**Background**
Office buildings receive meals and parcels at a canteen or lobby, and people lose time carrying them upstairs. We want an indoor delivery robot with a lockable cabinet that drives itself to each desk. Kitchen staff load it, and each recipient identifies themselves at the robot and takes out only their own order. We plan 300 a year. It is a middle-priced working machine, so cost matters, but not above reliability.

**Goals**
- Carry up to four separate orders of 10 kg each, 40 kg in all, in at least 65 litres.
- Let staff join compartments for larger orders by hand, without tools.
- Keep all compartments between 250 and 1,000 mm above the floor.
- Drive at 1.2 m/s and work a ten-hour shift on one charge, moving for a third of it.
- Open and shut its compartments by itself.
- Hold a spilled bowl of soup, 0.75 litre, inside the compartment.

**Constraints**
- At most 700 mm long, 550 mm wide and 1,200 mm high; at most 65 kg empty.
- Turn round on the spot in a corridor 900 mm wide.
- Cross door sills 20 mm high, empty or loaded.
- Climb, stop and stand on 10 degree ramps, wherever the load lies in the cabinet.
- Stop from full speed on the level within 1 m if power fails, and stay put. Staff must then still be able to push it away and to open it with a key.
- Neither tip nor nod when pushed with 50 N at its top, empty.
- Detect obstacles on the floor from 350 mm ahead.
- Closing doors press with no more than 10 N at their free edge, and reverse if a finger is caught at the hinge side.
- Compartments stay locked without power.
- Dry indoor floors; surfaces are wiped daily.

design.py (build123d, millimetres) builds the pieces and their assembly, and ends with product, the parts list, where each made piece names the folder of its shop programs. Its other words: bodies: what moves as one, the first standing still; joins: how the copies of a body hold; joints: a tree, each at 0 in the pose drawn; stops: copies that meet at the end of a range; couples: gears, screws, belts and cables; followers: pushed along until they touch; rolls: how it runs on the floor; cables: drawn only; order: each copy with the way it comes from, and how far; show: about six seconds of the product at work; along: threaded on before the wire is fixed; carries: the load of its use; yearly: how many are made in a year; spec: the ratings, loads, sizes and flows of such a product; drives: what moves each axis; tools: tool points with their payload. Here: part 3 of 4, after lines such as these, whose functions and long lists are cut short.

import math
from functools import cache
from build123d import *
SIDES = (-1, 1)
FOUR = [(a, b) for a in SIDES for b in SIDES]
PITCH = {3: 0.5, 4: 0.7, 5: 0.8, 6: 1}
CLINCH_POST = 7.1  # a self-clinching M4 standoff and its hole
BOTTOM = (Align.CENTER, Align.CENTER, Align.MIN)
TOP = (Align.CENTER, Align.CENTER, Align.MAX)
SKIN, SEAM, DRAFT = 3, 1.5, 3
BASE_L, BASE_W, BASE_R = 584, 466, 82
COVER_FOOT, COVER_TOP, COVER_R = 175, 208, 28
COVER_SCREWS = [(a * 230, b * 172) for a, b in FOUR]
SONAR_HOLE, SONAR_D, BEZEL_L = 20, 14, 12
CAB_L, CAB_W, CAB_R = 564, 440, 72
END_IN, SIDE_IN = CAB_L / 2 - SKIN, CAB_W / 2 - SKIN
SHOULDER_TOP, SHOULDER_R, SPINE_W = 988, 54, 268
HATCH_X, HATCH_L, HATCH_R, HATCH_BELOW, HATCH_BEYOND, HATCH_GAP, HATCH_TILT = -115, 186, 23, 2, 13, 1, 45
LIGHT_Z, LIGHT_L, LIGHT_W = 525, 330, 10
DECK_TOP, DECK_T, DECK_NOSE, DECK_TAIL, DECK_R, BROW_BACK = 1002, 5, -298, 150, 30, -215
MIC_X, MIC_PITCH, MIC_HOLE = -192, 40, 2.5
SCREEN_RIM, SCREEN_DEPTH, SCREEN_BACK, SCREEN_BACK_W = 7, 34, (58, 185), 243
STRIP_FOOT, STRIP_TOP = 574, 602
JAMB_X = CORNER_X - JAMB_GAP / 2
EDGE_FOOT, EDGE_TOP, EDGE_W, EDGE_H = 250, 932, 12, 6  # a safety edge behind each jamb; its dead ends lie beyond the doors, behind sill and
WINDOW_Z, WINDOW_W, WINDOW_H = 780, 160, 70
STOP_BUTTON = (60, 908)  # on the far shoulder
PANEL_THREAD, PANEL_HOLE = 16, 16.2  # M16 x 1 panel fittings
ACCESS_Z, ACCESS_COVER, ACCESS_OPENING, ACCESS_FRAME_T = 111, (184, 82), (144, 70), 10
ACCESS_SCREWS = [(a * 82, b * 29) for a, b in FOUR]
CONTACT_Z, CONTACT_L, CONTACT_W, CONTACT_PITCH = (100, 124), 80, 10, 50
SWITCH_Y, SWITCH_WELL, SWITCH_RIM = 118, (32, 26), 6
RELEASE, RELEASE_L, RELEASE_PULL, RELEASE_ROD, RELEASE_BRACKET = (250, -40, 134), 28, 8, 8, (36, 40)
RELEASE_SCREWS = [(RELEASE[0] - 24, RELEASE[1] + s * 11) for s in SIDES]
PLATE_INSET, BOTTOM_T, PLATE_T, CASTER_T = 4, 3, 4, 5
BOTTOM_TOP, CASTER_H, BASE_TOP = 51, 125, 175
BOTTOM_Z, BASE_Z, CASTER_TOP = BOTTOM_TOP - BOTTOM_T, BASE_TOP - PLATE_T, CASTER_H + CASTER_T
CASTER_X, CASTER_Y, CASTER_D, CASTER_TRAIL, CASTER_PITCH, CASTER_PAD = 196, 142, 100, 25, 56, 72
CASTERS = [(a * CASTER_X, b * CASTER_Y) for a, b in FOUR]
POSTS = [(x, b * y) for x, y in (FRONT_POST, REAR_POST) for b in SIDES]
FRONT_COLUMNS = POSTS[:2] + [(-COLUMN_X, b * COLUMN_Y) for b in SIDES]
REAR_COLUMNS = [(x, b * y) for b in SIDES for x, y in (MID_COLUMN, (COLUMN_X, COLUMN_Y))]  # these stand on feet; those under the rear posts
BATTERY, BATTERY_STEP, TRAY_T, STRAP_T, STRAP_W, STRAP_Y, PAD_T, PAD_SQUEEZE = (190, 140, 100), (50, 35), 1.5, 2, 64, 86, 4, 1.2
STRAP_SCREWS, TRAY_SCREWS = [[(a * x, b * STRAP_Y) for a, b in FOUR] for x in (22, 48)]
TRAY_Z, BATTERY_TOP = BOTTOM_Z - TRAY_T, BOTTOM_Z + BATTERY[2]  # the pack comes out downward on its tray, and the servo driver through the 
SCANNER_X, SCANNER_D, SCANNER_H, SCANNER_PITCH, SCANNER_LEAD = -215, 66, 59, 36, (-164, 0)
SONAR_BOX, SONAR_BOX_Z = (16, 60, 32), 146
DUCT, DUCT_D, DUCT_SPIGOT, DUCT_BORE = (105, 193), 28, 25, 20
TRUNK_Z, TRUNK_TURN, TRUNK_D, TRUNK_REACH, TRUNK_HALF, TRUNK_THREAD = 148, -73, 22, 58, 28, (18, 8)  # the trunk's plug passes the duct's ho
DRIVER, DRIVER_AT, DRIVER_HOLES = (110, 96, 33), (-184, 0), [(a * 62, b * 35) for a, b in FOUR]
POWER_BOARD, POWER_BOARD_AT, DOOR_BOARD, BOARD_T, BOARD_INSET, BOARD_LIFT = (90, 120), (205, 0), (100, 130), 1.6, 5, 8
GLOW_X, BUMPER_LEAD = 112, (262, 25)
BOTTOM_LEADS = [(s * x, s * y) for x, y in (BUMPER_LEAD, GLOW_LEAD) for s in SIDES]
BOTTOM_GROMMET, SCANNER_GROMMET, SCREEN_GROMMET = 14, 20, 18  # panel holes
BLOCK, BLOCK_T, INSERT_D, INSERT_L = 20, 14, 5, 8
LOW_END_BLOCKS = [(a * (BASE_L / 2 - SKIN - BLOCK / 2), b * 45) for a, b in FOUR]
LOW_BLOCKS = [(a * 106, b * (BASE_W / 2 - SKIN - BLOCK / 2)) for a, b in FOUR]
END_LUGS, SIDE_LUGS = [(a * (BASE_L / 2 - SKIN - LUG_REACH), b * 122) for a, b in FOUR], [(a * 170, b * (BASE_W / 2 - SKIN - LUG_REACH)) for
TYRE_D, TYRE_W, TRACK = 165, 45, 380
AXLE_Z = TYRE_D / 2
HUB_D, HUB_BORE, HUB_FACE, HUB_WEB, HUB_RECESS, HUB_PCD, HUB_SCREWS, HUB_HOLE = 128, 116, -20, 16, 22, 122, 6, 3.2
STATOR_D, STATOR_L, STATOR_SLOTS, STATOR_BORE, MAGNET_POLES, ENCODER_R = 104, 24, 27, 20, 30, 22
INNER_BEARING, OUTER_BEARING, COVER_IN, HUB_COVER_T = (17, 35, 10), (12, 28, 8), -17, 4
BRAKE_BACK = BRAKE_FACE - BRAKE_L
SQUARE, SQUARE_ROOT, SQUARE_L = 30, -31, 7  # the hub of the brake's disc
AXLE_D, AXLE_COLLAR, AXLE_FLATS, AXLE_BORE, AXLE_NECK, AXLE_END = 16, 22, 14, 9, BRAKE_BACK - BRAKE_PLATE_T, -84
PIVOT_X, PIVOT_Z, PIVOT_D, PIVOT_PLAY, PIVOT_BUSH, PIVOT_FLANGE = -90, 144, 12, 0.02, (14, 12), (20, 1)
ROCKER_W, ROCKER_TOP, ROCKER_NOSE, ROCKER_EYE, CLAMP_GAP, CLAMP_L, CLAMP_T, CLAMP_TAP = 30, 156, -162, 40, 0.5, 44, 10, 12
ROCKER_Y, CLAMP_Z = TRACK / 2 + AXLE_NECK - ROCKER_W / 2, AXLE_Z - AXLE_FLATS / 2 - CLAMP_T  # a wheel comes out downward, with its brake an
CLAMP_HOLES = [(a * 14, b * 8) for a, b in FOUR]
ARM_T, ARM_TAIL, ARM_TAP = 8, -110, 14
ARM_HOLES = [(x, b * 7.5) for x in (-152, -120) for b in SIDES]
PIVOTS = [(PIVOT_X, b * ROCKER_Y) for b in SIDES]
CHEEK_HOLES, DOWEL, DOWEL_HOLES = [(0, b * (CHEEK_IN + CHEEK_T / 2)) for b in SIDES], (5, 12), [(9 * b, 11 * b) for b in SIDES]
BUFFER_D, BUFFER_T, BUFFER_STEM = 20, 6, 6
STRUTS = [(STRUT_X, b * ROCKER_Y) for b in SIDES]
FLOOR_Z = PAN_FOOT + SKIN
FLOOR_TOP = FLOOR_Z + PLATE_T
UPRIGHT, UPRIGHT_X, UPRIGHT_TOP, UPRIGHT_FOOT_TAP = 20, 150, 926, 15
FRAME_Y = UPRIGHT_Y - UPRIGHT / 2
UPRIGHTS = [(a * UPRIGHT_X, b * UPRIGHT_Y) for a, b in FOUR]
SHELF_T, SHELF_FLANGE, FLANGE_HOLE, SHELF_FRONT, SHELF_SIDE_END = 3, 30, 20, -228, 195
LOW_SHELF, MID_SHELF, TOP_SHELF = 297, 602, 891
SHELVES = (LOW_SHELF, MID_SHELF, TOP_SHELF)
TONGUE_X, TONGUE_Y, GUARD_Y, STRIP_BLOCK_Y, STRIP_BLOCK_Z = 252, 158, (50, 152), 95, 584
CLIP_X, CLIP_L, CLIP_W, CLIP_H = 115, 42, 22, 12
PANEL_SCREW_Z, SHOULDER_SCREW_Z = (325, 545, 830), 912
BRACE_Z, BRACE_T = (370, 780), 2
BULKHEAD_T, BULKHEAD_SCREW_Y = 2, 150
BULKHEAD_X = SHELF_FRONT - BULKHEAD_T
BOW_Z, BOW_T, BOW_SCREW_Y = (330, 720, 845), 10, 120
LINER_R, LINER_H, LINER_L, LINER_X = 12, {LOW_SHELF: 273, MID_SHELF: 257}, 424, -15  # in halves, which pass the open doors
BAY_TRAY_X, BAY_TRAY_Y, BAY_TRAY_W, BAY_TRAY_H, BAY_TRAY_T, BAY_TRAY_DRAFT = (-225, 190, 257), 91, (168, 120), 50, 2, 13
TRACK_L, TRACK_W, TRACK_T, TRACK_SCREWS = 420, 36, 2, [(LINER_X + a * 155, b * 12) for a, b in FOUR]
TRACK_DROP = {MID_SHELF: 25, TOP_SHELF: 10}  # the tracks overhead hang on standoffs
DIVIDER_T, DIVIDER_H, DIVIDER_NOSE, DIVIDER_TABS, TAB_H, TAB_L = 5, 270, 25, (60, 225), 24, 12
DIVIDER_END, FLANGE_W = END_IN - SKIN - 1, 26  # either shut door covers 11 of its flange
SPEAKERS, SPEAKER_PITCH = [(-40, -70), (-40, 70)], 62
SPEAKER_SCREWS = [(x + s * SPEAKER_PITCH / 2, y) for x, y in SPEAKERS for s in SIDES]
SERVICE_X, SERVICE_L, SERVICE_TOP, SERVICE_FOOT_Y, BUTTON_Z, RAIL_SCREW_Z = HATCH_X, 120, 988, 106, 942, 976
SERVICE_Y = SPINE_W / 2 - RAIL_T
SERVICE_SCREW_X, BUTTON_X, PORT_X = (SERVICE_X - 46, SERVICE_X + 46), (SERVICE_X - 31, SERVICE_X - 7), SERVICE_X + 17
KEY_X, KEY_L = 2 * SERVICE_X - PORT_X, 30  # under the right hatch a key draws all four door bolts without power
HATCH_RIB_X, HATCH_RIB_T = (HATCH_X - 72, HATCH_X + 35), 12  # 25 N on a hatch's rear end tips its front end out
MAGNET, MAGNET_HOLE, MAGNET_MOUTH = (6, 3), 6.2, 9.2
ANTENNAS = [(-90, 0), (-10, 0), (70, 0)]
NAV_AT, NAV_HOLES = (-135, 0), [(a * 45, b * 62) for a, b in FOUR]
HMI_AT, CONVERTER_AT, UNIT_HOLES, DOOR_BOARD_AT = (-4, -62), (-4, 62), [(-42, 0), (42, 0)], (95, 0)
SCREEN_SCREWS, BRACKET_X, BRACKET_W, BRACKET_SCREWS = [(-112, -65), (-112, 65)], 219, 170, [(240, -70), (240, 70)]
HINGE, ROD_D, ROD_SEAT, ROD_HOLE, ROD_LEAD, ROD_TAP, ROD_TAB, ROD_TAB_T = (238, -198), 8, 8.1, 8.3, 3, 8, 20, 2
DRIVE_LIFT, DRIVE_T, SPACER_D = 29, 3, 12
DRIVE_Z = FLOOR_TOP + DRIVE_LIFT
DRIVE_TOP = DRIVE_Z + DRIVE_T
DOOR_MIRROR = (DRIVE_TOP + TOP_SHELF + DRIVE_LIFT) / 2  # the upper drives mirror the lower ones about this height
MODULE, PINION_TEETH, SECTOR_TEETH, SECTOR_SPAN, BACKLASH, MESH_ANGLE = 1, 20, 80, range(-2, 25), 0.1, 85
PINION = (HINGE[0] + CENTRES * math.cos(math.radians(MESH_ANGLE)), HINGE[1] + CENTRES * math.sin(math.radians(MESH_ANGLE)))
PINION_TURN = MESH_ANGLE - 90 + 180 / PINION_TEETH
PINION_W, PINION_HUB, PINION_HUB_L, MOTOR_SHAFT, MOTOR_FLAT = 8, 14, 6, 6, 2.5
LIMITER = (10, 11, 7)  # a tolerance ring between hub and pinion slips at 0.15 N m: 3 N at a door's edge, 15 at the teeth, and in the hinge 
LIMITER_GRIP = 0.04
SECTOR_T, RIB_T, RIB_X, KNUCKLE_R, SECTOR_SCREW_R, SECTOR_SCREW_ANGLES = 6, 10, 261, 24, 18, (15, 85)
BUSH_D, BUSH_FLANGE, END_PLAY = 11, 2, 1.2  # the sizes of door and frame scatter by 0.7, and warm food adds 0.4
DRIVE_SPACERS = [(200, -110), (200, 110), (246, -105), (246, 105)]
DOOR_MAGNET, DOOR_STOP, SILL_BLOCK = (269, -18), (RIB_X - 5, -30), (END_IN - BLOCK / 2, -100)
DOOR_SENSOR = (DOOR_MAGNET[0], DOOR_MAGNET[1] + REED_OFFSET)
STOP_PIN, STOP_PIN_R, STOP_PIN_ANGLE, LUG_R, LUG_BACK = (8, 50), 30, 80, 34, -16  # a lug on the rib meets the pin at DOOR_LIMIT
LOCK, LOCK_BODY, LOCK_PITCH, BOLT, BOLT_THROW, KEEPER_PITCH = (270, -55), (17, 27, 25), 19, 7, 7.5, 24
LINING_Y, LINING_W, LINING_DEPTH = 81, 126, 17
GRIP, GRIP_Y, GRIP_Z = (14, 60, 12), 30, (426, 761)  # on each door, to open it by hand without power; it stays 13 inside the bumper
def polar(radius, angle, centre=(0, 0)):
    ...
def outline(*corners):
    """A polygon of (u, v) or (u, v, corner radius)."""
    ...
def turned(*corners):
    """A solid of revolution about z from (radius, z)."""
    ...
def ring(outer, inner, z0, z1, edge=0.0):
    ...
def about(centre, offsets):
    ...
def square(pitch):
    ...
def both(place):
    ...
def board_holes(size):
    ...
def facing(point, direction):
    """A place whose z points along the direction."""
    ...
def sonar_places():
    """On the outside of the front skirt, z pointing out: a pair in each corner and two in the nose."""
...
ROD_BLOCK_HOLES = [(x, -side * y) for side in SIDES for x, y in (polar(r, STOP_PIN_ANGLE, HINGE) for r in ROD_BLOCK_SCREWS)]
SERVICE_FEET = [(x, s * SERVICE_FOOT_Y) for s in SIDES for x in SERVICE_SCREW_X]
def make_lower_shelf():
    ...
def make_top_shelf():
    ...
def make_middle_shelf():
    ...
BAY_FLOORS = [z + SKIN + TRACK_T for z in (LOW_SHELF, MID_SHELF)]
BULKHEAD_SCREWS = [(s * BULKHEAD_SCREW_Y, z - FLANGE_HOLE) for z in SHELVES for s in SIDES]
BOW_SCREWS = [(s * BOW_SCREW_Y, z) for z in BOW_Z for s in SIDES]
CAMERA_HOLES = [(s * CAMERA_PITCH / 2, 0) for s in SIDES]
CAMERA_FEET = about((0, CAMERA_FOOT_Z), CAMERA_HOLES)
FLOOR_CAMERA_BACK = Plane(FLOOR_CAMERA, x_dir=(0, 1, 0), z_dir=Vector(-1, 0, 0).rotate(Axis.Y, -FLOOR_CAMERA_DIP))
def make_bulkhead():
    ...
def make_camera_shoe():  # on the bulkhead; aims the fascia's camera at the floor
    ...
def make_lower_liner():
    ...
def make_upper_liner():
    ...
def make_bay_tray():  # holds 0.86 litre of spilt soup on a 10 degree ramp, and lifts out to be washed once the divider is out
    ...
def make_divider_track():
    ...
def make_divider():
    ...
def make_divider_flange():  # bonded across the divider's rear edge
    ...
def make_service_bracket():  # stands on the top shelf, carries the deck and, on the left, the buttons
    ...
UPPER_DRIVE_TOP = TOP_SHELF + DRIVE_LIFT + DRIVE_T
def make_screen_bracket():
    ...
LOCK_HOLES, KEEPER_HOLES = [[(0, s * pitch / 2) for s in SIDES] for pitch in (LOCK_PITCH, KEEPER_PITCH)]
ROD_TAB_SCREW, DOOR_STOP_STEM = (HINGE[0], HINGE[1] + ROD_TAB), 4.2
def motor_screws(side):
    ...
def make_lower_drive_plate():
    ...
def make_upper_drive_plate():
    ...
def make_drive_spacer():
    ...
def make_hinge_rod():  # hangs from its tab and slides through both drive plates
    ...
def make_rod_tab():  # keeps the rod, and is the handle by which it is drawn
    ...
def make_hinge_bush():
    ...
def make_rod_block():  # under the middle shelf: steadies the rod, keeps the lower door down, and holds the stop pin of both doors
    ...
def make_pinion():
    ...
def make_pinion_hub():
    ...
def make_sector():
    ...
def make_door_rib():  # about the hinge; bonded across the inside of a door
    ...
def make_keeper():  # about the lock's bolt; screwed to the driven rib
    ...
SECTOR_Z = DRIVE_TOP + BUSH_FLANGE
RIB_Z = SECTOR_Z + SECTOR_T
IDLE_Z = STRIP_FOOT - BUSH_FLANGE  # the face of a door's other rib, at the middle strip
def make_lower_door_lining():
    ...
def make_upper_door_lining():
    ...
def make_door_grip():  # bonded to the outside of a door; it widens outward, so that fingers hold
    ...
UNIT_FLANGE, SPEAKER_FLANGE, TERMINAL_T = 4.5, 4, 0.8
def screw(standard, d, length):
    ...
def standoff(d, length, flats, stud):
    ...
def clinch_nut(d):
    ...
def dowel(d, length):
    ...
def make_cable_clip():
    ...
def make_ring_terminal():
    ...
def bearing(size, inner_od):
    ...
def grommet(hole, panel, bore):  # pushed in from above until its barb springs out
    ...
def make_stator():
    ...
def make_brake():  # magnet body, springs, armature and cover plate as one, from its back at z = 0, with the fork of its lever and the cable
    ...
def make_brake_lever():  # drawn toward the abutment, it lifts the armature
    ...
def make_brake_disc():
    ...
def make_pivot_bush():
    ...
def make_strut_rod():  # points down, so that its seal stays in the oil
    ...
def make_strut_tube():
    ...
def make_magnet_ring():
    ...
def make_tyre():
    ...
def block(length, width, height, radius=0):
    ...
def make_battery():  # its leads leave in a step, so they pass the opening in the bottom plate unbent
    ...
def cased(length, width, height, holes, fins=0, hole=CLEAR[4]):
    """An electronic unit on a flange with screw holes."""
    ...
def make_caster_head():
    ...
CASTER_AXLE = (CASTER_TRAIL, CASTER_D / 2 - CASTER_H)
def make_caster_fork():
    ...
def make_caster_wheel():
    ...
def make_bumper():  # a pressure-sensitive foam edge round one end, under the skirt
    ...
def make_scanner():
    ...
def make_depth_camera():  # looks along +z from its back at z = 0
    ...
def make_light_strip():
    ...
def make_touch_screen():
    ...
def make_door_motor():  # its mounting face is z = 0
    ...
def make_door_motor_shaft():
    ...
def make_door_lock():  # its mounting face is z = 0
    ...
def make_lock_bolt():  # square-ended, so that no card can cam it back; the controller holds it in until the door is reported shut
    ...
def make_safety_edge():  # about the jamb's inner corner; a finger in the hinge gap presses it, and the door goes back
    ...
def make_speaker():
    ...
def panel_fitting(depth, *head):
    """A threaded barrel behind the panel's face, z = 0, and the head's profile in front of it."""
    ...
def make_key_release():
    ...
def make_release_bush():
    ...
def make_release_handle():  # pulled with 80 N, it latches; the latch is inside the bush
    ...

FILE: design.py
def make_trunk_socket():  # its mouth is z = 0; its y points up, to the saddle
    with BuildPart() as p:
        Cylinder(TRUNK_D / 2, TRUNK_HALF, align=TOP)
        Box(12, BASE_Z - TRUNK_Z, TRUNK_HALF, align=(Align.CENTER, Align.MIN, Align.MAX))
        with Locations((0, BASE_Z - TRUNK_Z, 0)):
            Box(30, 3, TRUNK_HALF, align=(Align.CENTER, Align.MAX, Align.MAX))
        Cylinder(TRUNK_THREAD[0] / 2, TRUNK_THREAD[1] + 2, align=TOP, mode=Mode.SUBTRACT)
    return p.part


def make_trunk_plug():
    r, nose = TRUNK_D / 2, TRUNK_THREAD[0] / 2
    return turned((0, -TRUNK_THREAD[1]), (nose, -TRUNK_THREAD[1]), (nose, 0), (r, 0), (r, TRUNK_HALF, 1), (0, TRUNK_HALF))


def make_panel_nut():
    with BuildPart() as p:
        with BuildSketch():
            RegularPolygon(19 / 2, 6, major_radius=False)
            Circle(PANEL_THREAD / 2, mode=Mode.SUBTRACT)
        extrude(amount=-4)
    return p.part


def make_main_switch():
    with BuildPart() as p:
        Box(19, 12.7, 11, align=TOP)
        Box(7.8, 4.8, 17, align=TOP)
        Box(21, 15, 2, align=BOTTOM)
        extrude(Plane.XZ * outline((-8.3, 2), (8.3, 2), (8.3, 5), (-8.3, 3)), amount=5, both=True)
    return p.part


# ---------------------------------------------------------------- places

UP, DOWN, AFT, FORE = (0, 0, 1), (0, 0, -1), (1, 0, 0), (-1, 0, 0)
STANDING, ACROSS = Rot(90, 0, 0), Location(Plane.YZ)
HAND = {-1: "left", 1: "right"}
LOW, HIGH = 1, -1
SHELF_NAMES = ("Lower shelf-1", "Middle shelf-1", "Top shelf-1")
DOORS = [(tier, side) for tier in (LOW, HIGH) for side in SIDES]
DOOR_NAMES = [f"{'lower' if tier == LOW else 'upper'} {HAND[side]} door" for tier, side in DOORS]


def on(z, places, way=UP):
    return [facing((x, y, z), way) for x, y in places]


def hub(side):
    return Pos(0, side * TRACK / 2, AXLE_Z) * Rot(-90 * side, 0, 0)


def handed(side, x, y, z):
    """A plate drawn for the right side is turned over for the left."""
    return Pos(x, side * y, z) * Rot(0 if side > 0 else 180, 0, 0)


def tier_z(tier, z):
    return z if tier == LOW else 2 * DOOR_MIRROR - z


def drive(tier, side, place, z, turn=0):
    """Where a part of the lower left door's drive stands for any door."""
    return Pos(place[0], -side * place[1], tier_z(tier, z)) * Rot(0, 0, -side * turn) * Rot(0 if tier == LOW else 180, 0, 0)


def leaf(tier, side, place, z):
    """The same for a part that the door carries; an upper door hangs lower by its end play."""
    return Pos(0, 0, 0 if tier == LOW else -END_PLAY) * drive(tier, side, place, z)


def flat_on_door(side, z, turn=0):
    return Pos(HINGE[0], -side * HINGE[1], z) * Rot(0 if side < 0 else 180, 0, 0) * Rot(0, 0, turn)


def shoulder(side, x):
    return Pos(x, -side * ROUND_Y, ROUND_Z) * Rot(0, 0, 0 if side < 0 else 180)


idle_z = {LOW: IDLE_Z, HIGH: STRIP_TOP + BUSH_FLANGE}
ribs = [flat_on_door(side, z) for tier, side in DOORS for z in (leaf(tier, side, HINGE, RIB_Z + RIB_T / 2).position.Z, idle_z[tier] - tier * RIB_T / 2)]
bushes = [place for tier, side in DOORS for place in (leaf(tier, side, HINGE, SECTOR_Z), facing((HINGE[0], -side * HINGE[1], idle_z[tier]), (0, 0, -tier)))]
pinions = [drive(tier, side, PINION, DRIVE_TOP + 1, PINION_TURN) for tier, side in DOORS]
casters = [Pos(x, y, CASTER_H) for x, y in CASTERS]
hatch_ribs = [shoulder(side, x) for side in SIDES for x in HATCH_RIB_X]
hatch_way = {side: (0, -side * HATCH_WAY.Y, HATCH_WAY.Z) for side in SIDES}
floor_camera, brow_camera = Location(FLOOR_CAMERA_BACK), Location(CAMERA_BACK)
brakes = [hub(side) * Pos(0, 0, BRAKE_BACK) for side in SIDES]
brake_plates = [Pos(0, side * (TRACK / 2 + AXLE_NECK), AXLE_Z) * Rot(0, 0, 0 if side > 0 else 180) * STANDING for side in SIDES]
TRUNK_WAY = Vector(*polar(1, TRUNK_TURN), 0)
trunk_mouth = Location(Plane(Vector(*DUCT, TRUNK_Z) + TRUNK_WAY * TRUNK_REACH, x_dir=TRUNK_WAY.cross(Vector(UP)), z_dir=-TRUNK_WAY))
access = Pos(BASE_L / 2 - SKIN, 0, ACCESS_Z) * ACROSS
main_switch = access * Pos(SWITCH_Y, 0, -ACCESS_FRAME_T)
top_tracks = [Pos(0, 0, z - drop) * Rot(180, 0, 0) for z, drop in TRACK_DROP.items()]
fittings = [Pos(x, -SERVICE_Y, BUTTON_Z) * STANDING for x in (*BUTTON_X, PORT_X)] + [facing((STOP_BUTTON[0], CAB_W / 2, STOP_BUTTON[1]), (0, 1, 0))]
key_release, brake_release = facing((KEY_X, SERVICE_Y, BUTTON_Z), (0, 1, 0)), Pos(*RELEASE) * ACROSS
forward_camera = SCREEN * Location(LENS)
POWER_Z, DOOR_BOARD_Z = BOTTOM_TOP + BOARD_LIFT, TOP_SHELF + BOARD_LIFT
BOARD_POSTS = [(BOTTOM_TOP, POWER_BOARD_POSTS), (TOP_SHELF, about(DOOR_BOARD_AT, board_holes(DOOR_BOARD)))]
CONTACT_X, CONTACT_MIDDLE = BASE_L / 2 - SKIN, sum(CONTACT_Z) / 2

# Each cover's bonded blocks: (cover, the face that the screw draws on, the way to its head, what lies between)
SIDE_PANELS = ("Side panel-1", "Far side panel-1")
PILOTED = [(1, z) for z in PANEL_SCREW_Z[::2]]
MOUNTS = [
    *[(cover, (x, y, BOTTOM_TOP), DOWN, BOTTOM_T) for cover, end in (("Front skirt-1", -1), ("Rear skirt-1", 1)) for x, y in LOW_END_BLOCKS if x * end > 0],
    *[(f"Side skirt-{k}", (x, y, BOTTOM_TOP), DOWN, BOTTOM_T) for k, side in enumerate(SIDES, 1) for x, y in LOW_BLOCKS if y * side > 0],
    *[("Sill-1", (x, y, DRIVE_Z), UP, DRIVE_T) for x, y in both(SILL_BLOCK)],
    *[("Header-1", (x, y, UPPER_DRIVE_TOP), DOWN, DRIVE_T) for x, y in both(SILL_BLOCK)],
    *[("Mid strip-1", (END_IN - BLOCK_T, s * STRIP_BLOCK_Y, STRIP_BLOCK_Z), FORE, SHELF_T) for s in SIDES],
    *[(f"{HAND[side].capitalize()} shoulder-1", (a * UPRIGHT_X, side * (SIDE_IN - BLOCK_T), SHOULDER_SCREW_Z), (0, -side, 0), UPRIGHT) for side in SIDES for a in SIDES],
    *[(panel, (a * UPRIGHT_X, side * (SIDE_IN - BLOCK_T), z), (0, -side, 0), UPRIGHT) for places in ([(a, z) for a in SIDES for z in PANEL_SCREW_Z if (a, z) not in PILOTED], PILOTED)
      for panel, side in zip(SIDE_PANELS, SIDES) for a, z in places],
]
BLOCKS = len(MOUNTS) - 2 * len(PILOTED)
# The skirts' lugs: (skirt, the screw's place, the way to the skirt in degrees)
LUGS = [*[("Front skirt-1", (x, y), 180) if x < 0 else ("Rear skirt-1", (x, y), 0) for x, y in END_LUGS], *[("Side skirt-1", (x, y), -90) if y < 0 else ("Side skirt-2", (x, y), 90) for x, y in SIDE_LUGS]]
mounts = [facing(at, way) for _, at, way, _ in MOUNTS]
SHORT_MOUNTS = sum(grip < UPRIGHT for *_, grip in MOUNTS)
mount_screws = [place * Pos(0, 0, m[3]) for place, m in zip(mounts, MOUNTS)]
bow_mounts = [facing((BULKHEAD_X, y, z), AFT) for y, z in BOW_SCREWS]
access_mounts = [access * Pos(*place) for place in ACCESS_SCREWS]

# The clinch nuts, on the far face of their sheets: (sheet, place, the way its body points)
NUTS = {5: [*[("Bottom plate-1", (x, y, BOTTOM_TOP), UP) for x, y in TRAY_SCREWS],
            *[(plate, (x, y, z), UP) for plate, z in (("Lower drive plate-1", DRIVE_TOP), ("Upper drive plate-1", UPPER_DRIVE_TOP)) for x, y in DRIVE_SPACERS],
            *[(SHELF_NAMES[k // 2], (SHELF_FRONT + SHELF_T, y, z), AFT) for k, (y, z) in enumerate(BULKHEAD_SCREWS)],
            *[(name, (a * UPRIGHT_X, b * (FRAME_Y - SHELF_T), z - FLANGE_HOLE), (0, -b, 0)) for name, z in zip(SHELF_NAMES, SHELVES) for a, b in FOUR]],
        4: [*[(name, (x, y, z - SHELF_T), DOWN) for name, z, holes in zip(SHELF_NAMES, SHELVES, (TRACK_SCREWS, [], TOP_SCREWS + SERVICE_FEET)) for x, y in holes],
            *[("Camera shoe-1", (BULKHEAD_X - SHELF_T, y, z), FORE) for y, z in CAMERA_FEET],
            *[(f"Service bracket-{k}", (x, s * (SERVICE_Y - SHELF_T), RAIL_SCREW_Z), (0, -s, 0)) for k, s in enumerate(SIDES, 1) for x in SERVICE_SCREW_X],
            *[("Upper drive plate-1", (x, y, UPPER_DRIVE_TOP - DRIVE_T), DOWN) for x, y in BRACKET_SCREWS],
            *[("Screen bracket-1", (SCREEN * Pos(x, y, -SCREEN_DEPTH - SHELF_T)).position, tuple(-Plane(SCREEN).z_dir)) for x, y in SCREEN_SCREWS],
            *[("Base plate-1", (x, y, BASE_TOP), UP) for x, y in BASE_NUTS]]}

if __name__ == "__main__":
    inner_rings, outer_rings = bearing(INNER_BEARING, 22.8), bearing(OUTER_BEARING, 17.1)
    button = panel_fitting(19, (9, 0), (9, 1), (8, 2), (6, 2), (6, 3.5), (0, 3.5))
    stop_button = panel_fitting(34, (11, 0), (11, 3), (7, 3), (7, 6), (15, 6), (15, 10), (11, 13), (0, 14))
    camera, magnet = make_depth_camera(), turned((0, 0), (MAGNET[0] / 2, 0), (MAGNET[0] / 2, MAGNET[1]), (0, MAGNET[1]))
    sonar = turned((0, -24), (SONAR_D / 2, -24), (SONAR_D / 2, -2.5), (0, -2.5))
    thumb_screw = turned((0, -10), (1.5, -10), (2, -9.5), (2, 0), (7, 0), (7, 7, 1), (0, 7))
    door_stop = turned((0, -DRIVE_T), (DOOR_STOP_STEM / 2, -DRIVE_T), (DOOR_STOP_STEM / 2, 0), (5, 0), (5, 15), (4, 16), (0, 16))
    buffer = turned((0, -BUFFER_T), (BUFFER_D / 2, -BUFFER_T), (BUFFER_D / 2, 0), (BUFFER_STEM / 2, 0), (BUFFER_STEM / 2, PLATE_T), (0, PLATE_T))

    def many(places, piece):
        return [place * piece for place in places]

    assembly = Compound(children=[
        Pos(0, 0, BOTTOM_Z) * make_bottom_plate(),  # Bottom plate-1
        *many(on(BOTTOM_Z, BOTTOM_LEADS), grommet(BOTTOM_GROMMET, BOTTOM_T, 8)),  # Bottom grommet
        *many([handed(s, CASTER_X, CASTER_Y, CASTER_H + CASTER_T / 2) for s in SIDES], make_caster_plate()),  # Caster plate
        *many(on(BOTTOM_TOP, FRONT_COLUMNS), make_front_column()),  # Front column
        *many(on(BOTTOM_TOP, REAR_COLUMNS), make_column_foot()),  # Column foot
        *many(on(CASTER_TOP, POSTS[2:] + REAR_COLUMNS), make_rear_column()),  # Rear column
        *many(on(BOTTOM_Z, REAR_COLUMNS, DOWN), screw("ISO4762", 6, 100)),  # Column bolt
        Pos(0, 0, BASE_Z) * make_base_plate(),  # Base plate-1
        *many(on(BOTTOM_Z, FRONT_COLUMNS + PIVOT_SCREWS, DOWN) + on(CASTER_H, POSTS[2:], DOWN) + on(BASE_TOP, FRONT_COLUMNS[2:] + REAR_COLUMNS + PIVOT_SCREWS) + on(FLOOR_Z, UPRIGHTS, DOWN), screw("ISO7380", 6, 16)),  # Frame screw
        *many(casters, make_caster_head()),  # Caster head
        *many(casters, make_caster_fork()),  # Caster fork
        *many([c * Pos(CASTER_AXLE[0], 0, CASTER_AXLE[1]) * STANDING for c in casters], make_caster_wheel()),  # Caster wheel
        *many(on(CASTER_H - 3, [h for c in CASTERS for h in about(c, square(CASTER_PITCH))], DOWN), screw("ISO7380", 5, 10)),  # Caster screw
        *many([facing(at, way) for _, at, way in NUTS[5]], clinch_nut(5)),  # Large clinch nut
        *many([facing(at, way) for _, at, way in NUTS[4]], clinch_nut(4)),  # Small clinch nut

        *many(on(BOTTOM_TOP, PIVOTS), make_pivot_block()),  # Pivot block
        *many(on(BOTTOM_Z, PIVOT_DOWELS), dowel(*DOWEL)),  # Pivot dowel
        *many([Pos(x, y, PIVOT_Z) * STANDING for x, y in PIVOTS], make_pivot_pin()),  # Pivot pin
        *many([facing((x + (PIVOT_D - PIVOT_PLAY) / 2 + 8, y + CHEEK_HOLES[1][1], PIVOT_Z), AFT) for x, y in PIVOTS], screw("ISO4026", 5, 8)),  # Pivot set screw
        *many([facing((x, y + s * ROCKER_W / 2, PIVOT_Z), (0, s, 0)) for x, y in PIVOTS for s in SIDES], make_pivot_bush()),  # Pivot bush
        *many(on(BASE_Z, BUFFERS), buffer),  # Buffer
        *many(on(BOTTOM_TOP, STRUTS), make_strut_rod()),  # Strut rod
        *many(on(BOTTOM_TOP, STRUTS), make_strut_tube()),  # Strut tube
        *many([Pos(0, s * ROCKER_Y, 0) for s in SIDES], make_rocker()),  # Rocker
        *many([handed(s, 0, ROCKER_Y, CASTER_H + ARM_T / 2) for s in SIDES], make_caster_arm()),  # Caster arm
        *many(on(CASTER_H, [h for s in SIDES for h in about((0, s * ROCKER_Y), ARM_HOLES)], DOWN), screw("ISO7380", 6, 20)),  # Arm screw
        *many(on(CLAMP_Z, [(0, s * ROCKER_Y) for s in SIDES]), make_axle_clamp()),  # Axle clamp
        *many(on(CLAMP_Z, [h for s in SIDES for h in about((0, s * ROCKER_Y), CLAMP_HOLES)], DOWN), screw("ISO4762", 5, 20)),  # Clamp screw
        *many(map(hub, SIDES), make_axle()),  # Axle
        *many(map(hub, SIDES), make_stator()),  # Wheel stator
        *many(map(hub, SIDES), make_magnet_ring()),  # Wheel rotor
        *many(map(hub, SIDES), make_hub()),  # Hub
        *many(map(hub, SIDES), make_hub_cover()),  # Hub cover
        *many(map(hub, SIDES), make_tyre()),  # Tyre
        *many([hub(s) * Pos(0, 0, COVER_IN - INNER_BEARING[2]) for s in SIDES], inner_rings[0]),  # Inboard bearing inner
        *many([hub(s) * Pos(0, 0, COVER_IN - INNER_BEARING[2]) for s in SIDES], inner_rings[1]),  # Inboard bearing outer
        *many([hub(s) * Pos(0, 0, HUB_WEB + HUB_PLAY) for s in SIDES], outer_rings[0]),  # Outboard bearing inner
        *many([hub(s) * Pos(0, 0, HUB_WEB + HUB_PLAY) for s in SIDES], outer_rings[1]),  # Outboard bearing outer
        *many([hub(s) * Pos(0, 0, HUB_WEB - 2) for s in SIDES], ring(50, 38, 0, 2)),  # Encoder ring
        *many([hub(s) * Pos(ENCODER_R, 0, 3) for s in SIDES], block(10, 14, 10.2)),  # Encoder head
        *many([hub(s) * h for s in SIDES for h in on(HUB_FACE - HUB_COVER_T, HUB_HOLES, DOWN)], screw("ISO7380", 3, 10)),  # Hub screw
        *many(brakes, make_brake()),  # Wheel brake
        *many(brakes, make_brake_lever()),  # Brake lever
        *many([hub(s) * Pos(0, 0, SQUARE_ROOT - 0.5) for s in SIDES], make_brake_disc()),  # Brake disc
        *many(brake_plates, make_brake_plate()),  # Brake plate
        *many([plate * Pos(*h) for plate in brake_plates for h in BRAKE_HOLES], screw("ISO10642", 4, 12)),  # Brake screw
        *many([facing((x, s * (ROCKER_Y - ROCKER_W / 2), z), (0, -s, 0)) for s in SIDES for x, z in EAR_SCREWS], screw("ISO7380", 5, 40)),  # Ear screw
        Location() * make_release_bracket(),  # Release bracket-1
        *many(on(BASE_Z - SHELF_T, RELEASE_SCREWS, DOWN), screw("ISO7380", 4, 10)),  # Release screw
        brake_release * make_release_bush(),  # Release bush-1
        brake_release * make_release_handle(),  # Release handle-1

        Pos(0, 0, TRAY_Z) * make_battery_tray(),  # Battery tray-1
        *many(on(TRAY_Z, TRAY_SCREWS, DOWN), screw("ISO7380", 5, 8)),  # Tray screw
        Pos(0, 0, BOTTOM_Z) * make_battery(),  # Battery-1
        Pos(0, 0, BATTERY_TOP) * block(STRAP_W + 10, BATTERY[1] - 20, PAD_T),  # Battery pad-1
        Pos(0, 0, BOTTOM_TOP) * make_battery_strap(),  # Battery strap-1
        *many(on(BOTTOM_TOP + STRAP_T, STRAP_SCREWS), screw("ISO7380", 3, 6)),  # Strap screw
        Pos(*DRIVER_AT, BOTTOM_TOP) * cased(*DRIVER, DRIVER_HOLES, 9, hole=4),  # Servo driver-1
        *many(on(BOTTOM_Z, DRIVER_SCREWS, DOWN), screw("ISO7380", 4, 8)),  # Driver screw
        Pos(*POWER_BOARD_AT, POWER_Z) * Rot(0, 0, 180) * make_power_board(),  # Power board-1
        Pos(*DOOR_BOARD_AT, DOOR_BOARD_Z) * make_door_board(),  # Door board-1
        *many([h for z, holes in BOARD_POSTS for h in on(z, holes)], standoff(3, BOARD_LIFT, 5.5, 4)),  # Board standoff
        *many([h for z, holes in BOARD_POSTS for h in on(z + BOARD_LIFT + BOARD_T, holes)], screw("ISO7380", 3, 6)),  # Board screw
        Pos(0, 0, BASE_Z - PLATE_T) * make_scanner_carrier(),  # Scanner carrier-1
        *many(on(BASE_Z - PLATE_T, CARRIER_SCREWS, DOWN), screw("ISO7380", 4, 10)),  # Carrier screw
        Pos(SCANNER_X, 0, BASE_Z) * make_scanner(),  # Laser scanner-1
        Pos(*SCANNER_LEAD, BASE_Z - PLATE_T) * grommet(SCANNER_GROMMET, PLATE_T, 14),  # Scanner grommet-1
        *many(on(BASE_Z - PLATE_T, SCANNER_SCREWS, DOWN), screw("ISO7380", 3, 8)),  # Scanner screw
        *many(on(BOTTOM_Z - 6, [(s * GLOW_X, 0) for s in SIDES]), block(10, 150, 6)),  # Underglow strip
        Pos(SKIN - BASE_L / 2, 0, SONAR_BOX_Z) * ACROSS * block(*SONAR_BOX[1:], SONAR_BOX[0], 3),  # Sonar controller-1
        trunk_mouth * make_trunk_socket(),  # Trunk socket-1
        trunk_mouth * make_trunk_plug(),  # Trunk plug-1

        Location() * make_front_skirt(),  # Front skirt-1
        Location() * make_rear_skirt(),  # Rear skirt-1
        *many([Pos(0, y, 0) * STANDING for y in (SKIN - BASE_W / 2, BASE_W / 2)], make_side_skirt()),  # Side skirt
        *many([Pos(*at, BASE_Z) * Rot(0, 0, turn) for _, at, turn in LUGS], make_skirt_lug()),  # Skirt lug
        *many(on(BASE_Z - BLOCK_T, [at for _, at, _ in LUGS], DOWN), screw("ISO7380", 4, 20)),  # Lug screw
        *many([Rot(0, 0, 180), Location()], make_bumper()),  # Bumper
        *many(sonar_places(), make_sonar_bezel()),  # Sonar bezel
        *many(sonar_places(), sonar),  # Ultrasonic sensor
        access * make_access_frame(),  # Access frame-1
        access * make_access_cover(),  # Access cover-1
        *many([m * Pos(0, 0, SKIN) for m in access_mounts], thumb_screw),  # Access screw
        Pos(CONTACT_X - SKIN, 0, CONTACT_MIDDLE) * ACROSS * make_contact_carrier(),  # Contact carrier-1
        *many([Pos(CONTACT_X, 0, z) * ACROSS for z in CONTACT_Z], make_charging_bar()),  # Charging bar
        *many([facing((CONTACT_X - SKIN, s * CONTACT_PITCH / 2, z), FORE) for z in CONTACT_Z for s in SIDES], screw("ISO7380", 3, 8)),  # Contact screw
        *many([Pos(CONTACT_X, 0, z) * ACROSS for z in CONTACT_Z], make_ring_terminal()),  # Ring terminal
        *many([facing((CONTACT_X - TERMINAL_T, 0, z), FORE) for z in CONTACT_Z], screw("ISO7380", 3, 6)),  # Terminal screw
        main_switch * make_switch_plate(),  # Switch plate-1
        main_switch * make_main_switch(),  # Main switch-1
        *many(on(BASE_TOP, COVER_SCREWS), standoff(4, COVER_TOP - SKIN - BASE_TOP, 7, 6)),  # Cover pillar
        Location() * make_base_cover(),  # Base cover-1
        *many(on(COVER_TOP, COVER_SCREWS), screw("ISO7380", 4, 12)),  # Pillar screw
        *many(on(BASE_TOP, POSTS), make_gap_post()),  # Gap post
        *many(on(FLOOR_TOP, POSTS), screw("ISO4762", 6, 90)),  # Post bolt
        Pos(*DUCT, BASE_TOP) * make_cable_duct(),  # Cable duct-1

        Location() * make_cabinet_pan(),  # Cabinet pan-1
        Pos(0, 0, FLOOR_Z) * make_floor_plate(),  # Floor plate-1
        *many(on(FLOOR_TOP, SPEAKERS), make_speaker()),  # Speaker
        *many(on(FLOOR_TOP + SPEAKER_FLANGE, SPEAKER_SCREWS), screw("ISO7380", 4, 8)),  # Speaker screw
        *many(on(FLOOR_TOP, UPRIGHTS), make_upright()),  # Upright
        Pos(0, 0, LOW_SHELF) * make_lower_shelf(),  # Lower shelf-1
        Pos(0, 0, MID_SHELF) * make_middle_shelf(),  # Middle shelf-1
        Pos(0, 0, TOP_SHELF) * make_top_shelf(),  # Top shelf-1
        *many([facing((a * UPRIGHT_X, b * (FRAME_Y + UPRIGHT), z - FLANGE_HOLE), (0, b, 0)) for b, a in FOUR for z in SHELVES], screw("ISO7380", 5, 25)),  # Shelf screw
        *many([Pos(CLIP_X, s * (FRAME_Y + CLIP_W / 2), z - FLANGE_HOLE + 3) for z in SHELVES for s in SIDES], make_cable_clip()),  # Cable clip
        *many([Pos(0, y, sum(BRACE_Z) / 2) * STANDING * Rot(0, 0, BRACE_ANGLE) for y in (-FRAME_Y - UPRIGHT, FRAME_Y + UPRIGHT + BRACE_T)], make_brace()),  # Brace
        *many([facing((a * UPRIGHT_X, b * (FRAME_Y + UPRIGHT + BRACE_T), z), (0, b, 0)) for b in SIDES for a, z in zip(SIDES, BRACE_Z)], screw("ISO7380", 5, 10)),  # Brace screw
        Pos(BULKHEAD_X, 0, 0) * ACROSS * make_bulkhead(),  # Bulkhead-1
        *many([facing((BULKHEAD_X, y, z), FORE) for y, z in BULKHEAD_SCREWS], screw("ISO7380", 5, 8)),  # Bulkhead screw
        *many([Pos(LINER_X, 0, LOW_SHELF) * Rot(0, 0, turn) for turn in (0, 180)], make_lower_liner()),  # Lower liner
        *many([Pos(LINER_X, 0, MID_SHELF) * Rot(0, 0, turn) for turn in (0, 180)], make_upper_liner()),  # Upper liner
        *many([Pos(0, s * BAY_TRAY_Y, z + SKIN) for z in LINER_H for s in SIDES], make_bay_tray()),  # Bay tray
        *many(on(MID_SHELF, TRACK_SCREWS, DOWN), ring(CLINCH_POST, 4, 0, TRACK_DROP[MID_SHELF])),  # Long track post
        *many(on(TOP_SHELF, TRACK_SCREWS, DOWN), ring(CLINCH_POST, 4, 0, TRACK_DROP[TOP_SHELF])),  # Short track post
        *many([Pos(0, 0, z - TRACK_T) for z in BAY_FLOORS] + top_tracks, make_divider_track()),  # Divider track
        *many([h for z in BAY_FLOORS for h in on(z, TRACK_SCREWS)] + [track * h for track in top_tracks for h in on(TRACK_T, TRACK_SCREWS)], screw("ISO7380", 4, 10)),  # Track screw
        *many([Pos(0, 0, z) * STANDING for z in BAY_FLOORS], make_divider()),  # Divider
        *many([Pos(DIVIDER_END, 0, z + DIVIDER_H / 2) * ACROSS for z in BAY_FLOORS], make_divider_flange()),  # Divider flange

        Location() * make_front_shell(),  # Front shell-1
        *many([Pos(0, 0, z) for z in BOW_Z], make_front_bow()),  # Front bow
        Pos(FASCIA_X, 0, 0) * ACROSS * make_fascia(),  # Fascia-1
        Pos(FASCIA_X, 0, WINDOW_Z) * ACROSS * make_camera_window(),  # Camera window-1
        Pos(-END_IN, 0, LIGHT_Z) * ACROSS * make_light_strip(),  # Light strip-1
        Location() * make_camera_shoe(),  # Camera shoe-1
        *many([facing((SHELF_FRONT, y, z), AFT) for y, z in CAMERA_FEET], screw("ISO7380", 4, 8)),  # Shoe screw
        *many([floor_camera, brow_camera], camera),  # Depth camera
        *many([c * h for c in (floor_camera, brow_camera) for h in on(-SKIN, CAMERA_HOLES, DOWN)], screw("ISO7380", 3, 8)),  # Camera screw
        Pos(0, -SIDE_IN, 0) * STANDING * make_side_panel(),  # Side panel-1
        Pos(0, SIDE_IN, 0) * STANDING * make_far_side_panel(),  # Far side panel-1
        *many([handed(s, JAMB_X, SIDE_IN, (EDGE_FOOT + EDGE_TOP) / 2) for s in SIDES], make_safety_edge()),  # Safety edge
        Location() * make_sill(),  # Sill-1
        Location() * make_mid_strip(),  # Mid strip-1
        Pos(END_IN, 0, 0) * ACROSS * make_header(),  # Header-1
        Location() * make_left_shoulder(),  # Left shoulder-1
        Location() * make_right_shoulder(),  # Right shoulder-1
        *many([shoulder(s, HATCH_X) for s in SIDES], make_hatch()),  # Hatch
        *many(hatch_ribs, make_hatch_rib()),  # Hatch rib
        *many([r * facing(HATCH_WAY * (SHOULDER_R - SKIN - 0.1 - n * MAGNET[1]), HATCH_WAY) for n in (2, 1) for r in hatch_ribs], magnet),  # Hatch magnet
        *many(mounts[:BLOCKS], make_panel_block()),  # Panel block
        *many(mounts[BLOCKS:], make_panel_pilot()),  # Panel pilot
        *many(mounts + bow_mounts + access_mounts, ring(INSERT_D, 4, -INSERT_L, 0)),  # Insert
        *many(mount_screws[:SHORT_MOUNTS] + [m * Pos(0, 0, BULKHEAD_T) for m in bow_mounts], screw("ISO7380", 4, 12)),  # Cover screw
        *many(mount_screws[SHORT_MOUNTS:], screw("ISO7380", 4, 30)),  # Panel screw

        Pos(0, 0, DRIVE_TOP) * make_lower_drive_plate(),  # Lower drive plate-1
        drive(HIGH, -1, (0, 0), DRIVE_TOP) * make_upper_drive_plate(),  # Upper drive plate-1
        *many(on(FLOOR_TOP, DRIVE_SPACERS) + on(TOP_SHELF, DRIVE_SPACERS), make_drive_spacer()),  # Drive spacer
        *many(on(FLOOR_Z, DRIVE_SPACERS, DOWN) + on(TOP_SHELF - SHELF_T, DRIVE_SPACERS, DOWN), screw("ISO7380", 5, 40)),  # Spacer screw
        *many([drive(*d, PINION, DRIVE_Z) for d in DOORS], make_door_motor()),  # Door motor
        *many([drive(*d, PINION, DRIVE_Z, PINION_TURN) for d in DOORS], make_door_motor_shaft()),  # Door motor shaft
        *many([drive(*d, h, DRIVE_TOP) for d in DOORS for h in motor_screws(-1)], screw("ISO10642", 3, 8)),  # Motor screw
        *many(pinions, make_pinion()),  # Pinion
        *many(pinions, make_pinion_hub()),  # Pinion hub
        *many(pinions, ring(LIMITER[1] + LIMITER_GRIP, LIMITER[0] - LIMITER_GRIP, PINION_W - LIMITER[2], PINION_W)),  # Tolerance ring
        *many([p * facing((MOTOR_FLAT + 4, 0, PINION_W + PINION_HUB_L / 2), AFT) for p in pinions], screw("ISO4026", 3, 4)),  # Pinion set screw
        *many([drive(*d, DOOR_SENSOR, DRIVE_TOP) for d in DOORS], block(12, 20, 6, 1)),  # Door sensor
        *many([drive(*d, DOOR_STOP, DRIVE_TOP) for d in DOORS], door_stop),  # Door stop
        *many([drive(*d, LOCK, DRIVE_Z) for d in DOORS], make_door_lock()),  # Door lock
        *many([drive(*d, LOCK, DRIVE_Z) for d in DOORS], make_lock_bolt()),  # Lock bolt
        *many([drive(*d, h, DRIVE_TOP) for d in DOORS for h in about(LOCK, LOCK_HOLES)], screw("ISO10642", 3, 8)),  # Lock screw
        *many(on(UPPER_DRIVE_TOP, both(HINGE)), make_hinge_rod()),  # Hinge rod
        *many([Pos(x, y, UPPER_DRIVE_TOP) for x, y in both((HINGE[0], HINGE[1] + ROD_TAB / 2))], make_rod_tab()),  # Rod tab
        *many(on(UPPER_DRIVE_TOP + ROD_TAB_T, both(HINGE) + both(ROD_TAB_SCREW)), screw("ISO7380", 4, 6)),  # Tab screw
        *many([drive(LOW, s, HINGE, MID_SHELF - SHELF_T, STOP_PIN_ANGLE) for s in SIDES], make_rod_block()),  # Rod block
        *many(on(MID_SHELF, ROD_BLOCK_HOLES), screw("ISO10642", 4, 16)),  # Block screw
        *many(on((STRIP_FOOT + STRIP_TOP - STOP_PIN[1]) / 2, both(STOP_PIN_AT)), dowel(*STOP_PIN)),  # Stop pin
        Location() * make_lower_left_door(),  # Lower left door-1
        Location() * make_lower_right_door(),  # Lower right door-1
        Location() * make_upper_left_door(),  # Upper left door-1
        Location() * make_upper_right_door(),  # Upper right door-1
        *many(ribs, make_door_rib()),  # Door rib
        *many(bushes, make_hinge_bush()),  # Hinge bush
        *many([flat_on_door(side, leaf(tier, side, HINGE, SECTOR_Z + SECTOR_T / 2).position.Z, MESH_ANGLE) for tier, side in DOORS], make_sector()),  # Sector
        *many([leaf(*d, polar(SECTOR_SCREW_R, a + MESH_ANGLE, HINGE), RIB_Z + RIB_T) for d in DOORS for a in SECTOR_SCREW_ANGLES], screw("ISO7380", 3, 16)),  # Sector screw
        *many([leaf(*d, DOOR_MAGNET, RIB_Z) for d in DOORS], magnet),  # Door magnet
        *many([leaf(*d, LOCK, SECTOR_Z) for d in DOORS], make_keeper()),  # Keeper
        *many([leaf(*d, h, RIB_Z + RIB_T) for d in DOORS for h in about(LOCK, KEEPER_HOLES)], screw("ISO7380", 3, 16)),  # Keeper screw
        *many([Pos(END_IN, s * LINING_Y, RIB_Z + RIB_T) for s in SIDES], make_lower_door_lining()),  # Lower door lining

        *many([Pos(END_IN, s * LINING_Y, idle_z[HIGH] + RIB_T) for s in SIDES], make_upper_door_lining()),  # Upper door lining
        *many([Pos(CAB_L / 2, s * GRIP_Y, z) * ACROSS for z in GRIP_Z for s in SIDES], make_door_grip()),  # Door grip

        Pos(*NAV_AT, TOP_SHELF) * cased(120, 110, 46, NAV_HOLES, 9),  # Navigation computer-1
        Pos(*HMI_AT, TOP_SHELF) * cased(70, 96, 28, UNIT_HOLES, 7),  # Display computer-1
        Pos(*CONVERTER_AT, TOP_SHELF) * cased(70, 74, 32, UNIT_HOLES, 6),  # Converter-1
        *many(on(TOP_SHELF + UNIT_FLANGE, TOP_SCREWS), screw("ISO7380", 4, 10)),  # Unit screw
        *many([Pos(SERVICE_X, 0, TOP_SHELF) * Rot(0, 0, turn) for turn in (0, 180)], make_service_bracket()),  # Service bracket
        *many(on(TOP_SHELF + SHELF_T, SERVICE_FEET) + on(UPPER_DRIVE_TOP + SHELF_T, BRACKET_SCREWS), screw("ISO7380", 4, 8)),  # Bracket screw
        *many(fittings[:2], button),  # Service button
        fittings[2] * panel_fitting(18, (10, 0), (10, 2), (5, 2), (5, -6), (0, -6)),  # Service port-1
        fittings[3] * stop_button,  # Emergency stop button-1
        key_release * make_key_release(),  # Key release-1
        *many([f * Pos(0, 0, -SKIN) for f in (*fittings, key_release, brake_release)], make_panel_nut()),  # Panel nut
        Pos(0, 0, BROW_TOP) * make_deck(),  # Deck-1
        *many([Pos(0, y, 0) * STANDING for y in (-SERVICE_Y, SPINE_W / 2)], make_deck_rail()),  # Deck rail
        *many([facing((x, s * SPINE_W / 2, RAIL_SCREW_Z), (0, s, 0)) for s in SIDES for x in SERVICE_SCREW_X], screw("ISO7380", 4, 12)),  # Rail screw
        *many(on(BROW_TOP - 1, ANTENNAS), block(14, 90, 1)),  # Antenna
        Pos(MIC_X, 0, BROW_TOP - 2) * block(12, 3 * MIC_PITCH + 20, 2),  # Microphone bar-1
        Pos(0, 0, DECK_TOP) * make_screen_neck(),  # Screen neck-1
        Location() * make_camera_bracket(),  # Camera bracket-1
        Location() * make_brow(),  # Brow-1
        Location() * make_screen_bracket(),  # Screen bracket-1
        SCREEN * make_screen_housing(),  # Screen housing-1
        *many([SCREEN * h for h in on(SKIN - SCREEN_DEPTH, SCREEN_SCREWS)], screw("ISO7380", 4, 8)),  # Screen screw
        SCREEN * Pos(*SCREEN_LEAD, -SCREEN_DEPTH - SHELF_T) * grommet(SCREEN_GROMMET, SHELF_T + SKIN, 14),  # Screen grommet-1
        forward_camera * turned((0, -12), (LENS_D / 2, -12), (LENS_D / 2, 2), (4, 2), (3, 1), (0, 1.5)),  # Forward camera-1
        SCREEN * make_touch_screen(),  # Touch screen-1
    ])


# ---------------------------------------------------------------- the product

IVORY, BLACK = "#e6dfca paint", "#151515 paint"


def made(material, finish, *names):
    return {name: {"folder": name.lower().replace(" ", "_"), "material": material, "finish": finish} for name in names}


def standard(size, *names):
    return {name: {"bought": size} for name in names}


def bought(what, material, finish, grams, *threads):
    return {"bought": what, "material": material, "finish": finish, "grams": grams, **({"threads": list(threads)} if threads else {})}


def tapped(d, places, z0, z1, male=False):
    return [{"male": male, "d": d, "pitch": PITCH[d], "from": [x, y, z0], "to": [x, y, z1]} for x, y in places]


def panel_thread(length, male=True):
    return {"male": male, "d": PANEL_THREAD, "pitch": 1, "from": [0, 0, 0], "to": [0, 0, -length]}


def trunk_thread(male):
    return {"male": male, "d": TRUNK_THREAD[0], "pitch": 1, "from": [0, 0, 0], "to": [0, 0, -TRUNK_THREAD[1] - (0 if male else 2)]}


def copies(piece, *numbers):
    return [f"{piece}-{k}" for n in numbers for k in (n if isinstance(n, range) else [n])]


def first(count, skip=0):
    return range(skip + 1, skip + count + 1)


CLINCHED = [(f"{name} clinch nut-{k}", sheet, way) for d, name in ((5, "Large"), (4, "Small")) for k, (sheet, _, way) in enumerate(NUTS[d], 1)]


def put(names, way=None, travel=0, path=None):
    step = {"put": [names] if isinstance(names, str) else names}
    return {**step, "path": path} if path else {**step, "from": list(way), "travel": travel} if way else step


def aside(name, steps, way=None, travel=0, path=None):
    return [{"group": name, "steps": steps}, put("@" + name, way, travel, path)]


def blocks_of(cover):
    return [k for k, m in enumerate(MOUNTS, 1) if m[0] == cover]


def by_way(cover):
    ways = {}
    for k in blocks_of(cover):
        ways.setdefault(MOUNTS[k - 1][2], []).append(k)
    return ways.items()


def with_inserts(holder, numbers, way):
    return [put(holder), put(copies("Insert", numbers), way, 40)]


def block_name(k):
    return f"Panel block-{k}" if k <= BLOCKS else f"Panel pilot-{k - BLOCKS}"


def fitted(cover, outward, *onward):
    """A cover's blocks get their inserts, and are screwed to the frame with its lugs."""
    blocks = [step for k in blocks_of(cover) for step in aside(f"block {k}", with_inserts(block_name(k), k, MOUNTS[k - 1][2]), outward, 40)]
    lugs = [k for k, lug in enumerate(LUGS, 1) if lug[0] == cover]
    return [*blocks, *screwed(cover, *onward), *([put(copies("Skirt lug", *lugs), outward, 60), put(copies("Lug screw", *lugs), DOWN, 160)] if lugs else [])]


def screwed(cover, *onward):
    name = lambda k: f"Cover screw-{k}" if k <= SHORT_MOUNTS else f"Panel screw-{k - SHORT_MOUNTS}"
    return [put([name(k) for k in ks], way, 40, onward and [[90 * v for v in way], *onward]) for way, ks in by_way(cover)]


def nutted(sheet):
    """A sheet gets its clinch nuts."""
    ways = {}
    for nut, _, way in (n for n in CLINCHED if n[1] == sheet):
        ways.setdefault(way, []).append(nut)
    return [put(sheet), *[put(nuts, way, 20) for way, nuts in ways.items()]]


def wheel_steps(k, side):
    out, back = (0, side, 0), (0, -side, 0)
    return [
        *aside(f"{HAND[side]} wheel", [
            put(f"Axle-{k}"),
            put(f"Wheel stator-{k}", out, 50),
            put(f"Encoder head-{k}", out, 40),
            *aside(f"{HAND[side]} hub cover", [put(f"Hub cover-{k}"), put([f"Inboard bearing outer-{k}", f"Inboard bearing inner-{k}"], out, 30)], back, 80),
            *aside(f"{HAND[side]} hub", [put(f"Hub-{k}"), put([f"Outboard bearing outer-{k}", f"Outboard bearing inner-{k}"], back, 60), put(f"Encoder ring-{k}", back, 50),
                                         put(f"Wheel rotor-{k}", back, 50), put(f"Tyre-{k}", out, 60)], out, 70),
            put(copies("Hub screw", first(HUB_SCREWS, HUB_SCREWS * (k - 1))), back, 80),
            *aside(f"{HAND[side]} brake", [put([f"Wheel brake-{k}", f"Brake disc-{k}", f"Brake lever-{k}"]), put(f"Brake plate-{k}", back, 20),
                                           put(copies("Brake screw", first(4, 4 * k - 4)), back, 30)], back, 70)], DOWN, 180),
        put(f"Axle clamp-{k}", DOWN, 90), put(copies("Clamp screw", first(4, 4 * k - 4)), DOWN, 100), put(copies("Ear screw", 2 * k - 1, 2 * k), path=[[0, -80 * side, 0], [0, 0, -160]])]


def caster_steps(n):
    return [put([f"Caster head-{n}", f"Caster fork-{n}", f"Caster wheel-{n}"], DOWN, 30), put(copies("Caster screw", first(4, 4 * n - 4)), DOWN, 140)]


def axle_steps(k, side):
    """The strut, the rocker in its block, and the rear caster on its plate."""
    rocker = [put(f"Rocker-{k}"), *[put(f"Pivot bush-{2 * k + n}", (0, s, 0), 30) for n, s in enumerate(SIDES, -1)],
              put(f"Caster arm-{k}", DOWN, 70), put(copies("Arm screw", first(4, 4 * k - 4)), DOWN, 70), *caster_steps(k)]
    return [put([f"Strut rod-{k}", f"Strut tube-{k}"], UP, 140),
            *aside(f"{HAND[side]} pivot", [put(f"Pivot block-{k}"), put(copies("Pivot dowel", 2 * k - 1, 2 * k), DOWN, 20), *aside(f"{HAND[side]} rocker", rocker, UP, 180),
                                           put(f"Pivot pin-{k}", (0, side, 0), 80), put(f"Pivot set screw-{k}", AFT, 12)], UP, 180),
            *aside(f"{HAND[side]} rear caster", [put(f"Caster plate-{k}"), put(f"Rear column-{k}", UP, 20), put(f"Frame screw-{8 + k}", DOWN, 30), *caster_steps(k + 2)], UP, 180)]


def shelf_steps(k):
    """A shelf gets its nuts and clips, the upper two a track, and the middle one the blocks of the hinge rods and the strip."""
    steps = [*nutted(SHELF_NAMES[k]), *[put(f"Cable clip-{2 * k + n}", (0, side, 0), 20) for n, side in enumerate(SIDES, 1)]]
    if k:
        steps += [put(copies(TRACK_POSTS[k], first(4)), UP, 40), put(f"Divider track-{k + 2}", DOWN, 40), put(copies("Track screw", first(4, 4 * k + 4)), DOWN, 40)]
    if k == 1:
        steps += [*[step for n in (1, 2) for step in aside(f"rod block {n}", [put(f"Rod block-{n}"), put(f"Stop pin-{n}", UP, 60)], DOWN, 60)],
                  put(copies("Block screw", first(4)), UP, 30), *fitted("Mid strip-1", AFT, [0, 0, -60])]
    return steps


def drive_steps(tier):
    n, gears, motors = (0, UP, DOWN) if tier == LOW else (2, DOWN, UP)
    return [*nutted(f"{'Lower' if tier == LOW else 'Upper'} drive plate-1"),
            *[put([f"Door motor-{k}", f"Door motor shaft-{k}"], motors, 30) for k in first(2, n)],
            *[put([f"Door lock-{k}", f"Lock bolt-{k}"], motors, 30) for k in first(2, n)],
            put(copies("Motor screw", first(8, 4 * n)) + copies("Lock screw", first(4, 2 * n)), gears, 30),
            *[step for k in first(2, n) for step in aside(f"pinion {k}", [put(f"Pinion hub-{k}"), put(f"Tolerance ring-{k}", motors, 20), put(f"Pinion-{k}", motors, 20)], gears, 30)],
            *[put(f"Pinion set screw-{k}", polar(1, -DOORS[k - 1][1] * PINION_TURN) + (0,), 40) for k in first(2, n)],
            put(copies("Door sensor", first(2, n)) + copies("Door stop", first(2, n)), gears, 30), *fitted("Sill-1" if tier == LOW else "Header-1", AFT)]


def door_steps(k):
    tier, side = DOORS[k - 1]
    name = DOOR_NAMES[k - 1]
    inner, outer = (0, 0, tier), (0, 0, -tier)
    group, hang = aside(name, [put(f"{name.capitalize()}-1"), put(copies("Door rib", 2 * k - 1, 2 * k), FORE, 100), put(f"Door magnet-{k}", outer, 30), put([f"Sector-{k}", f"Keeper-{k}"], outer, 40),
                               put(f"Hinge bush-{2 * k - 1}", outer, 40), put(f"Hinge bush-{2 * k}", inner, 40), put(copies("Sector screw", 2 * k - 1, 2 * k) + copies("Keeper screw", 2 * k - 1, 2 * k), inner, 30),
                               put(LININGS[k - 1], FORE, 100), put(f"Door grip-{k}", AFT, 40)], path=[[0, 2.4 * side, 0], [150, 0, 0]])
    return [group, {**hang, "aside": {f"Lock bolt-{k}": [0, 0, -tier * BOLT_THROW]}}]


def shoulder_steps(k, side):
    name, inward = f"{HAND[side].capitalize()} shoulder-1", (0, -side, 0)
    stop = [put("Emergency stop button-1", (0, side, 0), 50), put("Panel nut-4", inward, 110)] if side > 0 else []
    return [*fitted(name, (0, side, 0), [0, 0, 150]),
            *aside(f"{HAND[side]} shoulder", [put(name), put(copies("Hatch rib", first(2, 2 * k - 2)), [-v for v in hatch_way[side]], 120),
                                              put(copies("Hatch magnet", first(2, 2 * k - 2)), hatch_way[side], 30), *stop], (0, side, 0), 120)]


def sonar_steps():
    ways = [tuple(Plane(place).z_dir) for place in sonar_places()]
    return [put(f"{piece}-{k}", way, 40) for k, way in enumerate(ways, 1) for piece in ("Sonar bezel", "Ultrasonic sensor")]


GLASS_WAY, FLOOR_WAY = tuple(Plane(SCREEN).z_dir), tuple(FLOOR_CAMERA_BACK.z_dir)
BOWS, ACCESS_INSERTS = first(len(BOW_SCREWS), len(MOUNTS)), first(len(ACCESS_SCREWS), len(MOUNTS) + len(BOW_SCREWS))
TRACK_POSTS = {1: "Long track post", 2: "Short track post"}
LININGS, LINERS = [copies(f"Lower {piece}", 1, 2) + copies(f"Upper {piece}", 1, 2) for piece in ("door lining", "liner")]
order = [  # on a stand, so that wheels and battery go in from below; the cables are laid as their units go in
    *nutted("Bottom plate-1"), put(copies("Bottom grommet", first(4)), UP, 20),
    put("Battery strap-1", UP, 140), put(copies("Strap screw", first(4)), UP, 140), put("Servo driver-1", UP, 140), put(copies("Driver screw", first(4)), DOWN, 30),
    put(copies("Board standoff", first(4)), UP, 140), put("Power board-1", UP, 140), put(copies("Board screw", first(4)), UP, 140),
    put(copies("Column foot", first(4)), UP, 140), *axle_steps(1, -1), *axle_steps(2, 1), put(copies("Rear column", first(4, 2)), UP, 100), put(copies("Column bolt", first(4)), DOWN, 160),
    put(copies("Front column", first(4)), UP, 140), put(copies("Frame screw", first(8)), DOWN, 70),
    *aside("base plate", [*nutted("Base plate-1"), put(copies("Buffer", first(4)), DOWN, 30), put(copies("Cover pillar", first(4)), UP, 30), put("Trunk socket-1", DOWN, 30),
                          put("Release bracket-1", DOWN, 30), put(copies("Release screw", 1, 2), DOWN, 60), put(["Release bush-1", "Release handle-1"], AFT, 50), put("Panel nut-6", FORE, 50)], UP, 80),
    put(copies("Frame screw", first(10, 10)), UP, 80), put(copies("Underglow strip", 1, 2), DOWN, 60), put(copies("Bumper", 1, 2), DOWN, 60), put("Cable duct-1", UP, 80),
    *wheel_steps(1, -1), *wheel_steps(2, 1),
    put("Base cover-1", UP, 90), put(copies("Pillar screw", first(4)), UP, 60), put(copies("Gap post", first(4)), UP, 90),
